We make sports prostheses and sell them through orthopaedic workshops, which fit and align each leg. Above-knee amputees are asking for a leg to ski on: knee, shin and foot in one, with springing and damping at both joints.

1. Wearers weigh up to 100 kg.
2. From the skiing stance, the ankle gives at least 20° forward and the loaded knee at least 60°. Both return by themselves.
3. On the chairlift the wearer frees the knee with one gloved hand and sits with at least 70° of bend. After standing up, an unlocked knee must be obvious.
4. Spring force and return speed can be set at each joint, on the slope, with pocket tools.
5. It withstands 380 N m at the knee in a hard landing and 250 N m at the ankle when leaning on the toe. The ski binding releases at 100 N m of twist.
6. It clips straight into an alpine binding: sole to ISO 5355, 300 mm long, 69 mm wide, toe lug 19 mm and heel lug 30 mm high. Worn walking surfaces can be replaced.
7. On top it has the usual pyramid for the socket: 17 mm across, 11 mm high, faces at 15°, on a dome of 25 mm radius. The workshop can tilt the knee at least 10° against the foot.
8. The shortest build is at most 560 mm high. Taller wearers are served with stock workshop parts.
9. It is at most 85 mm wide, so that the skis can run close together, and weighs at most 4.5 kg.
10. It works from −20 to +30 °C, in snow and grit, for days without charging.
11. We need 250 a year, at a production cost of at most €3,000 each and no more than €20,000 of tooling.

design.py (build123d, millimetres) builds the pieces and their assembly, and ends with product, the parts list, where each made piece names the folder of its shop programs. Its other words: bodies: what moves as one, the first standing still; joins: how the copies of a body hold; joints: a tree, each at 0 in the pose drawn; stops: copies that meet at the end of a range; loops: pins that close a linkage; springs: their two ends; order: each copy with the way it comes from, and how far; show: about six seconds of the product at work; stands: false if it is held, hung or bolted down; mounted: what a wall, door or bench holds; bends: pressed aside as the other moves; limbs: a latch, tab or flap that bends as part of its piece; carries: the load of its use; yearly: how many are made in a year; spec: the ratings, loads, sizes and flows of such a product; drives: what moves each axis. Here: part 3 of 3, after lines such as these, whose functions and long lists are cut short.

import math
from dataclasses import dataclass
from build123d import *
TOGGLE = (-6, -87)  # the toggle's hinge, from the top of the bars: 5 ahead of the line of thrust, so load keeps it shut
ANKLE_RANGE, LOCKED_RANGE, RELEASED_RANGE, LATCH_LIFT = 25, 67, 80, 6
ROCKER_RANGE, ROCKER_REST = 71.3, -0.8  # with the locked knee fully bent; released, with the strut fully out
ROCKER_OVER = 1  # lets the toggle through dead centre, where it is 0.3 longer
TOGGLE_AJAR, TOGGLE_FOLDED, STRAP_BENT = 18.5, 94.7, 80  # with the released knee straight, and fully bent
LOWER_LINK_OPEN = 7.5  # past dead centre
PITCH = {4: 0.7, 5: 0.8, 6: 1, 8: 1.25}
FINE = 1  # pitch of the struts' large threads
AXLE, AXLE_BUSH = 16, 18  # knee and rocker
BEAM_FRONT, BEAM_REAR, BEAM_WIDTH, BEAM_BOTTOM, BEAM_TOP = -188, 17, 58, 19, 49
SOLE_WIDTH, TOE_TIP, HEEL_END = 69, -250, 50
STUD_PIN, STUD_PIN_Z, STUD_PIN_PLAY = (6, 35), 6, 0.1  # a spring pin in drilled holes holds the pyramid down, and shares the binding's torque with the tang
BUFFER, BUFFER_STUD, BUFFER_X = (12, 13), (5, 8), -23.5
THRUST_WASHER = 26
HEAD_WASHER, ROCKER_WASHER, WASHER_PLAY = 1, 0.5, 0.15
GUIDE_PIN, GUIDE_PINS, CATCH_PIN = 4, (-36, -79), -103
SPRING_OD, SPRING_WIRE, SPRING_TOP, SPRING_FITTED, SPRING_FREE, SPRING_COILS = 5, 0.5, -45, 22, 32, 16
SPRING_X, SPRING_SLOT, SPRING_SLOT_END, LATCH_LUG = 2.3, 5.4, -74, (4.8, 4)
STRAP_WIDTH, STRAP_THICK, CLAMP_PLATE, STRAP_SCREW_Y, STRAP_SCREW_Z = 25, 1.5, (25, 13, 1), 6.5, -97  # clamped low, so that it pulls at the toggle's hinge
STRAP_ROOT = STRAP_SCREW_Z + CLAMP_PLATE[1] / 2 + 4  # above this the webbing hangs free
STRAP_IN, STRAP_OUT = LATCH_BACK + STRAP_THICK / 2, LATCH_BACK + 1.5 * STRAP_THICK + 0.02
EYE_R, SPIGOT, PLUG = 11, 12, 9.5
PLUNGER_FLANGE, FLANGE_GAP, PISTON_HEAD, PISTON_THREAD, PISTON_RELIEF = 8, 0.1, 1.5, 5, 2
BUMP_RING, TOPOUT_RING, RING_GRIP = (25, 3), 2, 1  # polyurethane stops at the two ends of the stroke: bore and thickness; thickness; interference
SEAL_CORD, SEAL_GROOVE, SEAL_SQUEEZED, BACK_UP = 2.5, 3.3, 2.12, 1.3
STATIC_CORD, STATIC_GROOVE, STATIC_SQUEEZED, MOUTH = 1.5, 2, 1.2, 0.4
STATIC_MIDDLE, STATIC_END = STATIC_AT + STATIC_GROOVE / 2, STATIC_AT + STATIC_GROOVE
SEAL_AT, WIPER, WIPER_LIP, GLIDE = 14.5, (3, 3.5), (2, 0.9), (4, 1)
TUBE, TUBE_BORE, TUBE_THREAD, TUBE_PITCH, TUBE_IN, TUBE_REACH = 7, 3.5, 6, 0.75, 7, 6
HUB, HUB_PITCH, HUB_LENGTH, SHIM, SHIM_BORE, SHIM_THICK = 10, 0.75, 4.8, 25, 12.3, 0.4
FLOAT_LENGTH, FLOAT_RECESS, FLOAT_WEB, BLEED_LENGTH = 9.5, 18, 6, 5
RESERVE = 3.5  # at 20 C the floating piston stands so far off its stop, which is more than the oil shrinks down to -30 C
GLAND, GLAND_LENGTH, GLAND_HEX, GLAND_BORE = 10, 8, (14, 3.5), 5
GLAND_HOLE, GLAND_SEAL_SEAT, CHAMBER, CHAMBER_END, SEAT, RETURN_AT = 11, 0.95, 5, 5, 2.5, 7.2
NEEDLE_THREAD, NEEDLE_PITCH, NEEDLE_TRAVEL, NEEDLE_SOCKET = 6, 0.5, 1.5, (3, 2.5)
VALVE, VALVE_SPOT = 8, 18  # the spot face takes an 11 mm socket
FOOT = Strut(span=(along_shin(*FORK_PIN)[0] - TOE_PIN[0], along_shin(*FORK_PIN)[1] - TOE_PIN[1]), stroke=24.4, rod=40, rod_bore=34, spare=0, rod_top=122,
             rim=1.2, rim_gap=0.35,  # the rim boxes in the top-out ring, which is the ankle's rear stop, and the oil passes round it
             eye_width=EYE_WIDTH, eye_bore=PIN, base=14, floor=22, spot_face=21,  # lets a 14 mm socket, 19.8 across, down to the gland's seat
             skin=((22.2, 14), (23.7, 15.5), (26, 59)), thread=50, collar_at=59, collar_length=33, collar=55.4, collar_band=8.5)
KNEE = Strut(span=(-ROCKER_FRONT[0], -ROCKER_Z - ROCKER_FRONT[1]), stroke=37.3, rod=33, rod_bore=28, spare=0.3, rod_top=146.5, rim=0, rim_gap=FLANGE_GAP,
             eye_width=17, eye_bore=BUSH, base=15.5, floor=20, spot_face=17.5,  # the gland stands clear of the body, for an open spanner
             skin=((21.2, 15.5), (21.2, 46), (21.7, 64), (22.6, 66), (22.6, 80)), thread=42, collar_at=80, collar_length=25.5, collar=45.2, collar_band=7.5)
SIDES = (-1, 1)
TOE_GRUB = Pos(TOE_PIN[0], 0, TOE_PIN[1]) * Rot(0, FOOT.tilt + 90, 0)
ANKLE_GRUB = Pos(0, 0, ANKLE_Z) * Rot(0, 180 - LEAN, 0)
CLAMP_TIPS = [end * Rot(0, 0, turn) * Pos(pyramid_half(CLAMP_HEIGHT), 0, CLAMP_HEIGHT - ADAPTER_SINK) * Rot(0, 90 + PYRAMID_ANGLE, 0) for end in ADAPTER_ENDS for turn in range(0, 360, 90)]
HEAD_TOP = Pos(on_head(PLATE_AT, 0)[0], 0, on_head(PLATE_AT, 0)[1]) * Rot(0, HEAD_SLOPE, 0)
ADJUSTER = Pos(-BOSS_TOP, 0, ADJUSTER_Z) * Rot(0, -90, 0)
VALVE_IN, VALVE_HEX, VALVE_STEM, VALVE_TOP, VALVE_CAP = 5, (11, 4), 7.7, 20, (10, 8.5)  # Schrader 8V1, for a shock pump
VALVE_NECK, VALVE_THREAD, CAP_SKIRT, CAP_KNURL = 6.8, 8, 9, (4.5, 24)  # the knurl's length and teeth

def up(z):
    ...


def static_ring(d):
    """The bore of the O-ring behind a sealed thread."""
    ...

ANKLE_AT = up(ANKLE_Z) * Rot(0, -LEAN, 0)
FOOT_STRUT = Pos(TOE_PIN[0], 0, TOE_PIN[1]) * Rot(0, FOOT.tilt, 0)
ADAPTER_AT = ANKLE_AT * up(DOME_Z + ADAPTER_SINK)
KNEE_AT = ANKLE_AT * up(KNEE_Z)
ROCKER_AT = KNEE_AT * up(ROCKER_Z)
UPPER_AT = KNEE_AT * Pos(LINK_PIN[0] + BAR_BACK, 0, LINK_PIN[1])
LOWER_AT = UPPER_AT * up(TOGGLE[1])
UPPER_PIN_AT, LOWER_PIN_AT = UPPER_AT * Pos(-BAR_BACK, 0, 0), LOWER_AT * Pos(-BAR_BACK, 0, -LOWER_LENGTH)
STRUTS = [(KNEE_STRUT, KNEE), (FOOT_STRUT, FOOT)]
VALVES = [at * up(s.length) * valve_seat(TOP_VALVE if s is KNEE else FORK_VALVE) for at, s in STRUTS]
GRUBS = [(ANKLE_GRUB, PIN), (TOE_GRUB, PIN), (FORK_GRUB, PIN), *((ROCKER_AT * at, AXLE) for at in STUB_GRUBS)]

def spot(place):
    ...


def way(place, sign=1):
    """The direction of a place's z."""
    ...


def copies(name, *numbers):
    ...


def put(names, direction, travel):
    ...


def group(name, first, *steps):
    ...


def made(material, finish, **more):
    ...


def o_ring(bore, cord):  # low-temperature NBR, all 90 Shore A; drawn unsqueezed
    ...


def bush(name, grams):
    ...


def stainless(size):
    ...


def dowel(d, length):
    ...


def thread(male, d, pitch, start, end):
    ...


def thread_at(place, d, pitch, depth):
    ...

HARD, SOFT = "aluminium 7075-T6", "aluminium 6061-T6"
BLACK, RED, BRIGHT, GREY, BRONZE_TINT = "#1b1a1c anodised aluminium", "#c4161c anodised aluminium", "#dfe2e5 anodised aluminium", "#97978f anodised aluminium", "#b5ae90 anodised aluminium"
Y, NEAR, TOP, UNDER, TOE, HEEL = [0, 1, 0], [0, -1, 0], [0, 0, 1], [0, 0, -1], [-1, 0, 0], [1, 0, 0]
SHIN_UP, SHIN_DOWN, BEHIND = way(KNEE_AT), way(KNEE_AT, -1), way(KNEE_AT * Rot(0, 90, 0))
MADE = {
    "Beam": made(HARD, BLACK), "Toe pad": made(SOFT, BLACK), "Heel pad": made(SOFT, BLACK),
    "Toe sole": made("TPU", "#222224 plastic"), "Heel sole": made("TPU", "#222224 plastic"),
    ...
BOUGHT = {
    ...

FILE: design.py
    "Axle screw": stainless("ISO7380 M6x14"), "Strap screw": stainless("ISO7380 M4x8"),
    "Bleed screw": {**stainless(f"self-sealing button head screw M4x{BLEED_LENGTH}"), "grams": 1, "threads": [thread(True, 4, PITCH[4], 0, -BLEED_LENGTH)]},
    "Thrust washer": {"bought": f"thrust washer {AXLE} x {THRUST_WASHER} x {HEAD_WASHER}", "material": "acetal (POM)", "finish": "black plastic", "grams": 0.5},
    "Rocker washer": {"bought": f"thrust washer {AXLE} x {THRUST_WASHER} x {ROCKER_WASHER}", "material": "acetal (POM)", "finish": "black plastic", "grams": 0.25},
    "Buffer": {"bought": "polyurethane buffer 12 x 13, 80 Shore A, 185 N/mm, on a stainless stud M5x8", "material": "TPU", "finish": "black rubber", "grams": 3.5,
               "threads": [thread(True, BUFFER_STUD[0], PITCH[5], 0, -BUFFER_STUD[1])]},
    "Lug bush": bush("wrapped composite bush 10 x 12 x 15", 3.9), "Eye bush": bush("wrapped composite bush 10 x 12 x 15", 3.9),
    "Hinge bush": bush("wrapped composite bush 6 x 8 x 10", 1.6), "Top eye bush": bush("wrapped composite bush 16 x 18 x 12", 4.8),
    "Head bush": bush("wrapped composite bush 16 x 18 x 15", 6), "Rocker bush": bush("wrapped composite bush 16 x 18 x 10", 4),
    "Latch pin": dowel(GUIDE_PIN, 40),
    "Pyramid pin": {"bought": f"slotted spring pin ISO 8752 {STUD_PIN[0]} x {STUD_PIN[1]}, heavy duty, martensitic stainless, 26 kN", "material": "stainless steel 420", "finish": "stainless steel", "grams": 4.6},

    "Tube seal": o_ring(TUBE - 0.3, STATIC_CORD), "Gland O-ring": o_ring(GLAND - 1.7, 1.3), "Needle seal": o_ring(3.2, 1),
    "Air valve": {"bought": "Schrader high-pressure strut valve 8V1 with core and seal, M8x1, 140 bar", "material": "brass", "finish": "nickel", "grams": 9,
                  "threads": [thread(True, VALVE, FINE, 0, -VALVE_IN), thread(True, VALVE_STEM, 0.794, VALVE_TOP - VALVE_THREAD, VALVE_TOP)]},
    "Valve cap": {"bought": "Schrader valve cap 8V1", "material": "brass", "finish": "nickel", "grams": 2.5, "threads": [thread(False, VALVE_STEM, 0.794, 2 - VALVE_CAP[1], 0)]},
}
for kind, end, s in (("Foot", "Fork", FOOT), ("Knee", "Top eye", KNEE)):
    rod_length = s.rod_top - s.rod_at
    MADE |= {
        f"{kind} strut body": made(HARD, GREY, threads=[thread(True, s.thread, FINE, s.collar_at + STATIC_END, s.top - 0.05), thread(False, TUBE_THREAD, TUBE_PITCH, s.floor, s.floor - TUBE_IN - 1.2), thread_at(ADJUSTER, GLAND, FINE, GLAND_HOLE - 1.6)]),
        f"{kind} collar": made(HARD, BRIGHT, threads=[thread(False, s.thread, FINE, 3.5, SPIGOT - 2.5)]),
        f"{kind} plunger": made(HARD, BRONZE_TINT, threads=[thread(False, s.piston, FINE, 0, PISTON_THREAD), thread(False, s.plug, FINE, rod_length - 3.5, rod_length - SPIGOT + 2.5)]),
        f"{kind} guide sleeve": made("phosphor bronze", "bronze") if s is FOOT else made("acetal (POM)", "white plastic"),  # the foot's is the ankle's rear stop
        f"{kind} valve piston": made(HARD, "aluminium", threads=[thread(True, s.piston, FINE, 1.5, PISTON_THREAD), thread(True, HUB, HUB_PITCH, PISTON_THREAD + 1.1, PISTON_THREAD + HUB_LENGTH)]),
        f"{kind} floating piston": made(SOFT, "aluminium"),
        f"{kind} return tube": made("stainless steel 303", "stainless steel", threads=[thread(True, TUBE_THREAD, TUBE_PITCH, -1.3, -TUBE_IN)]),
    }
    BOUGHT |= {
        f"{kind} collar O-ring": o_ring(static_ring(s.thread), STATIC_CORD), f"{end} O-ring": o_ring(static_ring(s.plug), STATIC_CORD),
        f"{kind} rod seal": o_ring(s.rod - 0.5, SEAL_CORD), f"{kind} piston seal": o_ring(s.rod_bore - 4.5, SEAL_CORD),
        f"{kind} back-up ring": {"bought": f"PTFE back-up ring for a rod of {s.rod} and a cord of {SEAL_CORD}, {BACK_UP} thick, scarf-cut", "material": "PTFE", "finish": "white plastic", "grams": 0.8, "flexible": True},
        f"{kind} top-out ring": {"bought": f"polyurethane square-section ring {s.rod + RING_GRIP} x {s.barrel + RING_GRIP} x {TOPOUT_RING}, 60 Shore D", "material": "TPU", "finish": "red plastic", "grams": 0.6},
        f"{kind} bump ring": {"bought": f"polyurethane washer {BUMP_RING[0]} x {s.barrel + RING_GRIP} x {BUMP_RING[1]}, 90 Shore A", "material": "TPU", "finish": "#c8902a plastic", "grams": round(0.0028 * (s.barrel**2 - BUMP_RING[0] ** 2), 1)},
        f"{kind} wiper": {"bought": f"rod wiper {s.rod} x {s.rod + 2 * WIPER[0]} x {WIPER[1]}, snap-in", "material": "rubber NBR", "finish": "#1d3550 rubber", "grams": 1.5},
        f"{kind} glide ring": {"bought": f"PTFE guide strip {GLIDE[0]} x {GLIDE[1]} for a bore of {s.barrel}", "material": "PTFE", "finish": "brown plastic", "grams": 1, "flexible": True},
    }

bodies, joins, joints, stops, loops, order = {"foot": []}, [], [], [], [], []
# The oil that a plunger displaces carries its floating piston along
FOOT_OUT, KNEE_OUT = {"foot strut floating piston": 0}, {"knee strut floating piston": 0}
FOOT_IN, KNEE_IN = {"foot strut floating piston": FOOT.float_stroke}, {"knee strut floating piston": KNEE.float_stroke}
RELEASED = {"latch": LATCH_LIFT, "strap": STRAP_BENT, "ankle": 0}


def add_strut(name, kind, end, k, on, after):
    """Lists the bodies and joints of the k-th strut, which pivots on a body; returns the steps that build it."""
    at, s = STRUTS[k - 1]
    own = lambda piece: f"{kind} {piece}-1"
    shared = lambda piece: f"{piece}-{k}"
    out, back, key, valve = way(at), way(at, -1), way(at * ADJUSTER), way(VALVES[k - 1])
    bushes = copies("Fork bush", 1, 2) if s is FOOT else ["Top eye bush-1"]
    bodies[f"{name} body"] = [*map(own, ("strut body", "collar", "guide sleeve", "return tube", "collar O-ring", "rod seal", "back-up ring", "wiper", "bump ring", "top-out ring")), *map(shared, ("Adjuster gland", "Gland O-ring"))]
    bodies[f"{name} plunger"] = [*map(own, ("plunger", "valve piston", "glide ring")), f"{end}-1", f"{end} O-ring-1", *map(shared, ("Shim", "Shim nut", "Tube seal", "Air valve", "Valve cap")), *bushes]
    bodies[f"{name} floating piston"] = [own("floating piston"), own("piston seal"), shared("Bleed screw")]
    bodies[f"{name} needle"] = [shared("Needle"), shared("Needle seal")]
    joins.extend([*([b, f"{end}-1", "press"] for b in bushes), *([own(stop), own("strut body"), "press"] for stop in ("bump ring", "top-out ring"))])
    joints.extend([
        {"name": f"{name} swing", "type": "hinge", "on": on, "moves": f"{name} body", "at": spot(at), "axis": Y},
        {"name": name, "type": "slide", "on": f"{name} body", "moves": f"{name} plunger", "at": spot(at * up(s.top)), "axis": back, "range": [-s.spare, s.stroke], "after": after, "holds_by": "load"},
        {"name": f"{name} floating piston", "type": "slide", "on": f"{name} plunger", "moves": f"{name} floating piston", "at": spot(at * up(s.tube_top)), "axis": out, "range": [-RESERVE, s.float_room],
         "holds_by": [own("piston seal"), own("plunger")]},
        {"name": f"{name} return valve", "type": "screw", "on": f"{name} body", "moves": f"{name} needle", "at": spot(at * ADJUSTER), "axis": way(at * ADJUSTER, -1), "pitch": NEEDLE_PITCH,
         "range": [0, 360 * NEEDLE_TRAVEL / NEEDLE_PITCH], "holds_by": [shared("Needle seal"), shared("Adjuster gland")]}])
    stops.extend([{"joint": name, "at": -s.spare, "between": [own("plunger"), own("top-out ring")]}, {"joint": name, "at": s.stroke, "between": [own("valve piston"), own("bump ring")]},
                  {"joint": f"{name} floating piston", "at": -RESERVE, "between": [own("floating piston"), own("valve piston")]},
                  {"joint": f"{name} floating piston", "at": s.float_room, "between": [own("floating piston"), f"{end}-1"]},
                  {"joint": f"{name} return valve", "at": 360 * NEEDLE_TRAVEL / NEEDLE_PITCH, "between": [shared("Needle"), own("strut body")]}])
    ring = lambda copy: {"put": [copy], "in_place": "opened"}
    fitting = [{"put": [b], "path": [[0, -8 * side, 0], [30 * v for v in out]]} for b, side in zip(bushes, SIDES)] if s is FOOT else [put(bushes, Y, 20)]
    return [
        group(f"{name} needle", shared("Needle"), ring(shared("Needle seal"))),
        group(f"{name} adjuster", shared("Adjuster gland"), ring(shared("Gland O-ring")), put(f"@{name} needle", way(at * ADJUSTER, -1), 20)),
        group(f"{name} floating piston", own("floating piston"), ring(own("piston seal"))),
        group(f"{name} valve piston", shared("Shim nut"), put(shared("Shim"), back, 10), put(own("valve piston"), back, 10), ring(shared("Tube seal"))),
        group(f"{name} plunger", own("plunger"), ring(own("glide ring")), put(f"@{name} floating piston", back, 25), put(f"@{name} valve piston", back, 20)),
        group(f"{name} collar", own("collar"), ring(own("back-up ring")), ring(own("rod seal")), ring(own("wiper"))),
        group(f"{name} end", f"{end}-1", ring(f"{end} O-ring-1"), *fitting, put(shared("Air valve"), valve, 15), put(shared("Valve cap"), valve, 12)),
        group(name, own("strut body"), *([put("Eye bush-1", Y, 20)] if s is KNEE else []), ring(own("collar O-ring")), put(own("return tube"), out, 85), put(own("bump ring"), out, 80),
              put(f"@{name} plunger", out, 55), put(own("top-out ring"), out, 85), put(own("guide sleeve"), out, 85), put(f"@{name} collar", out, 70),
              # Filling: a gauge holds the floating piston at its height, and 45 ml of suspension oil (ISO VG 15, pour point -50 C) go in at the adjuster's port
              # until they leave the bleed hole clear; then both are closed
              put(shared("Bleed screw"), out, 80), put(f"@{name} adjuster", key, 25),
              put(f"@{name} end", out, 15))]  # air is pumped in at the valve once the leg is built: 5 to 25 bar at the foot, 8 to 15 at the knee


bodies["shin"] = ["Upright-1", "Fork pin-1", "Foot pyramid-1", "Pin set screw-1", "Pin set screw-3", "Pyramid pin-1", "Beam pin-1"]
joints.append({"name": "ankle", "type": "hinge", "on": "foot", "moves": "shin", "at": spot(ANKLE_AT), "axis": NEAR, "range": [0, ANKLE_RANGE], "after": FOOT_IN, "holds_by": "load"})
order += add_strut("foot strut", "Foot", "Fork", 2, "foot", FOOT_IN)
bodies["foot strut body"] += ["Beam pin-2", "Pin set screw-2"]
joins += [*([b, "Beam-1", "press"] for b in copies("Beam bush", 1, 2, 3, 4)), ["Foot pyramid-1", "Upright-1", "press"], ["Pyramid pin-1", "Upright-1", "press"]]
loops.append({"between": ["foot strut plunger", "shin"], "at": spot(FOOT_STRUT * up(FOOT.length)), "axis": Y})
order += [
    {"put": ["Beam-1"]}, *({"put": [f"Beam bush-{k + 1}"], "path": [[0, -10 * side, 0], [0, 0, 30]]} for k, side in enumerate(SIDES * 2)),
    group("upright", "Upright-1", put("Foot pyramid-1", SHIN_UP, 45), put("Pyramid pin-1", BEHIND, 40)),
    put("@foot strut", TOP, 60), put("Beam pin-2", NEAR, 60), put("Pin set screw-2", way(TOE_GRUB), 25),
    put("@upright", TOP, 85), put("Beam pin-1", NEAR, 60), put("Pin set screw-1", way(ANKLE_GRUB), 20), put("Fork pin-1", NEAR, 55), put("Pin set screw-3", BEHIND, 25),
    put("Toe pad-1", UNDER, 30), put(copies("Long pad screw", 1, 2), TOE, 50), put("Heel pad-1", UNDER, 30), put(copies("Long pad screw", 3, 4), HEEL, 40),
    put(copies("Short pad screw", 1, 2, 3, 4), UNDER, 25), put(["Toe sole-1", "Heel sole-1"], UNDER, 20), put(copies("Sole screw", *range(1, 9)), UNDER, 20)]

# The adapter's set screws tilt each of its two pyramids for alignment, 12 degrees either way in all; listed as one rigid body
bodies["shin"] += ["Double adapter-1", *copies("Adapter set screw", *range(1, 9)), "Lower pyramid-1", *copies("Lower plate screw", 1, 2, 3, 4), "Frame-1", "Buffer-1", "Knee axle-1",
                   *(c for piece in ("Thrust washer", "Rocker washer", "Axle cap", "Axle screw", "Rocker bush") for c in copies(piece, 1, 2))]
bodies["thigh"] = ["Head-1", "Upper pyramid-1", *copies("Upper plate screw", 1, 2, 3, 4), *copies("Head bush", 1, 2), "Lug bush-1"]
bodies["rocker"] = ["Rocker-1", *copies("Stub pin", 1, 2), *copies("Pin set screw", 4, 5), "Strut pin-1", "Eye bush-2"]
bodies["lower link"] = ["Lower link-1", "Link pin-2", "Hinge pin-1", "Latch pin-3"]
bodies["upper link"] = ["Upper link-1", "Link pin-1", "Hinge bush-1", *copies("Latch pin", 1, 2), "Latch spring-1"]
bodies["latch"] = ["Latch-1", "Strap-1", "Strap plate-1", *copies("Strap screw", 1, 2)]
# Locked, the knee drives the rocker and brings the strut to its bump ring at 67. Released, it folds the toggle, and the strut stays fully out;
AJAR = {**RELEASED, "toggle": TOGGLE_AJAR, **KNEE_IN}
joints += [
    {"name": "knee", "type": "hinge", "on": "shin", "moves": "thigh", "at": spot(KNEE_AT), "axis": Y, "range": [0, RELEASED_RANGE], "after": {**RELEASED, "lower link": LOWER_LINK_OPEN, **KNEE_IN}, "holds_by": "load"},
    {"name": "rocker", "type": "hinge", "on": "shin", "moves": "rocker", "at": spot(ROCKER_AT), "axis": Y, "range": [ROCKER_REST, ROCKER_RANGE], "after": AJAR, "holds_by": "load"},
    {"name": "lower link", "type": "hinge", "on": "rocker", "moves": "lower link", "at": spot(LOWER_PIN_AT), "axis": Y},
    {"name": "toggle", "type": "hinge", "on": "lower link", "moves": "upper link", "at": spot(LOWER_AT * Pos(TOGGLE[0], 0, 0)), "axis": NEAR, "range": [0, TOGGLE_FOLDED], "after": {**RELEASED, "rocker": ROCKER_OVER}, "holds_by": ["Latch-1", "Latch pin-3"]},
    {"name": "latch", "type": "slide", "on": "upper link", "moves": "latch", "at": spot(UPPER_AT * up(GUIDE_PINS[0])), "axis": SHIN_UP, "range": [0, LATCH_LIFT], "after": {"toggle": 0, "rocker": 0, "ankle": 0}}]
order += add_strut("knee strut", "Knee", "Top eye", 1, "rocker", AJAR)
bodies["knee strut body"].append("Eye bush-1")
loops += [{"between": ["upper link", "thigh"], "at": spot(UPPER_PIN_AT), "axis": Y}, {"between": ["knee strut plunger", "shin"], "at": spot(KNEE_AT), "axis": Y}]
stops += [{"joint": "knee", "at": 0, "between": ["Head-1", "Frame-1"]}, {"joint": "knee", "at": RELEASED_RANGE, "between": ["Head-1", "Frame-1"]}, {"joint": "toggle", "at": 0, "between": ["Upper link-1", "Lower link-1"]},
          {"joint": "latch", "at": 0, "between": ["Latch-1", "Latch pin-1"]}, {"joint": "latch", "at": LATCH_LIFT, "between": ["Latch-1", "Latch pin-1"]}]
joins += [[a, b, "press"] for b, pressed in {
    "Frame-1": copies("Rocker bush", 1, 2), "Head-1": [*copies("Head bush", 1, 2), "Lug bush-1"], "Rocker-1": ["Strut pin-1", "Eye bush-2"],
    "Knee strut body-1": ["Eye bush-1"], "Lower link-1": ["Link pin-2", "Hinge pin-1", "Latch pin-3"], "Upper link-1": ["Link pin-1", "Hinge bush-1", *copies("Latch pin", 1, 2)]}.items() for a in pressed]
order += [
    group("head", "Head-1", put("Head bush-1", NEAR, 20), put("Head bush-2", Y, 20), put("Lug bush-1", Y, 35)),
    group("upper link", "Upper link-1", put("Hinge bush-1", Y, 25)),
    group("toggle", "Lower link-1", put("Latch pin-3", Y, 45), put("@upper link", SHIN_UP, 30), put("Hinge pin-1", Y, 40), put("Latch spring-1", BEHIND, 15),
          {"put": ["Latch-1"], "path": [[LATCH_LIFT * v for v in SHIN_UP], [25 * v for v in BEHIND]]}, put(copies("Latch pin", 1, 2), Y, 45),
          put("Strap-1", BEHIND, 15), put("Strap plate-1", BEHIND, 4), put(copies("Strap screw", 1, 2), BEHIND, 12)),
    group("rocker", "Rocker-1", put("Eye bush-2", Y, 25), put("@knee strut", SHIN_UP, 60), put("Strut pin-1", NEAR, 50), put("@toggle", BEHIND, 50), put("Link pin-2", NEAR, 45)),
    group("knee", "Frame-1", put("Rocker bush-1", NEAR, 15), put("Rocker bush-2", Y, 15), put("Lower pyramid-1", SHIN_DOWN, 15), put(copies("Lower plate screw", 1, 2, 3, 4), SHIN_DOWN, 25),
          put("Buffer-1", SHIN_UP, 12), put("@rocker", BEHIND, 100), put(copies("Rocker washer", 1, 2), BEHIND, 60),
          put("Stub pin-1", NEAR, 40), put("Stub pin-2", Y, 40), put(copies("Pin set screw", 4, 5), way(GRUBS[-1][0]), 20),
          put("@head", SHIN_UP, 50), put(copies("Thrust washer", 1, 2), BEHIND, 30),
          put("Knee axle-1", NEAR, 65), put("Axle cap-1", NEAR, 10), put("Axle cap-2", Y, 10), put("Axle screw-1", NEAR, 20), put("Axle screw-2", Y, 20),
          put("Link pin-1", NEAR, 60), put("Upper pyramid-1", way(KNEE_AT * HEAD_TOP), 15), put(copies("Upper plate screw", 1, 2, 3, 4), way(KNEE_AT * HEAD_TOP), 25)),
    put("Double adapter-1", SHIN_UP, 30), *(put(f"Adapter set screw-{k + 1}", way(ADAPTER_AT * tip), 15) for k, tip in enumerate(CLAMP_TIPS[:4])),
    put("@knee", SHIN_UP, 30), *(put(f"Adapter set screw-{k + 5}", way(ADAPTER_AT * tip), 15) for k, tip in enumerate(CLAMP_TIPS[4:]))]

product = {
    "name": "ProCarve sports prosthesis: knee, double adapter and ski foot",
    "yearly": 250,
    "pieces": {**{name: {"folder": name.lower().replace(" ", "_"), **entry} for name, entry in MADE.items()}, **BOUGHT},
    "bodies": bodies, "joins": joins, "joints": joints, "stops": stops, "loops": loops, "drives": [], "order": order,
    "springs": [{"copy": "Latch spring-1", "from": ["upper link", spot(UPPER_AT * Pos(SPRING_X, 0, SPRING_TOP))], "to": ["latch", spot(UPPER_AT * Pos(SPRING_X, 0, SPRING_TOP - SPRING_FITTED))]}],
    "bends": [["Buffer-1", "Knee strut body-1"]],
    "limbs": [{"name": "strap", "of": "Strap-1", "box": [[0, -STRAP_WIDTH, STRAP_ROOT], [70, STRAP_WIDTH, 50]], "at": spot(UPPER_AT * Pos(STRAP_OUT, 0, STRAP_ROOT)), "axis": Y, "range": [0, STRAP_BENT]}],  # the webbing is limp all along
    "show": [{"move": {"ankle": ANKLE_RANGE, "knee": LOCKED_RANGE, "toggle": 0, **FOOT_IN, **KNEE_IN}, "seconds": 1.3},  # a turn
             {"move": {"ankle": 0, "rocker": ROCKER_OVER, "toggle": 0, **FOOT_OUT, **KNEE_OUT}, "seconds": 1.3},
             {"move": {"latch": LATCH_LIFT}, "seconds": 0.3},  # the wearer pulls the strap, and sits down
             {"move": {"toggle": TOGGLE_FOLDED, "strap": STRAP_BENT, "rocker": ROCKER_OVER, "ankle": 0}, "seconds": 1.3},
             {"move": {"toggle": TOGGLE_AJAR, "strap": 0, "rocker": ROCKER_OVER, "ankle": 0}, "seconds": 1.1},  # standing up leaves the lock plainly open
             {"move": {"toggle": 0, "rocker": ROCKER_OVER, "ankle": 0}, "seconds": 0.4},  # the wearer presses it home by hand, and the latch drops
             {"move": {"latch": 0, "rocker": 0, "toggle": 0}, "seconds": 0.3}],
    "stands": False, "mounted": ["Toe pad-1", "Heel pad-1"],  # the ski binding holds both lugs
    "carries": [{"on": ["Upper pyramid-1"], "newtons": 1000}],  # a user of 100 kg
    "spec": {"grams": 4080,  # without the oil
             "loads": [*({"in": f"{kind} {piece}-1", "bar": bar} for kind, bar in (("Foot", 75), ("Knee", 120)) for piece in ("plunger", "strut body")),  # filled to 25 and 15 bar, after a fast full stroke
                       {"joint": "knee", "newton_metres": 380}, {"joint": "ankle", "newton_metres": 250},  # a landing that takes that stroke; the user leaning on the toe
                       {"on": "Toe pad-1", "newtons": round(100e3 / (HEEL_END - TOE_TIP)), "way": Y, "at": [TOE_TIP + 10, 0, BEAM_BOTTOM]}]},  # the binding releases at 100 N m
}
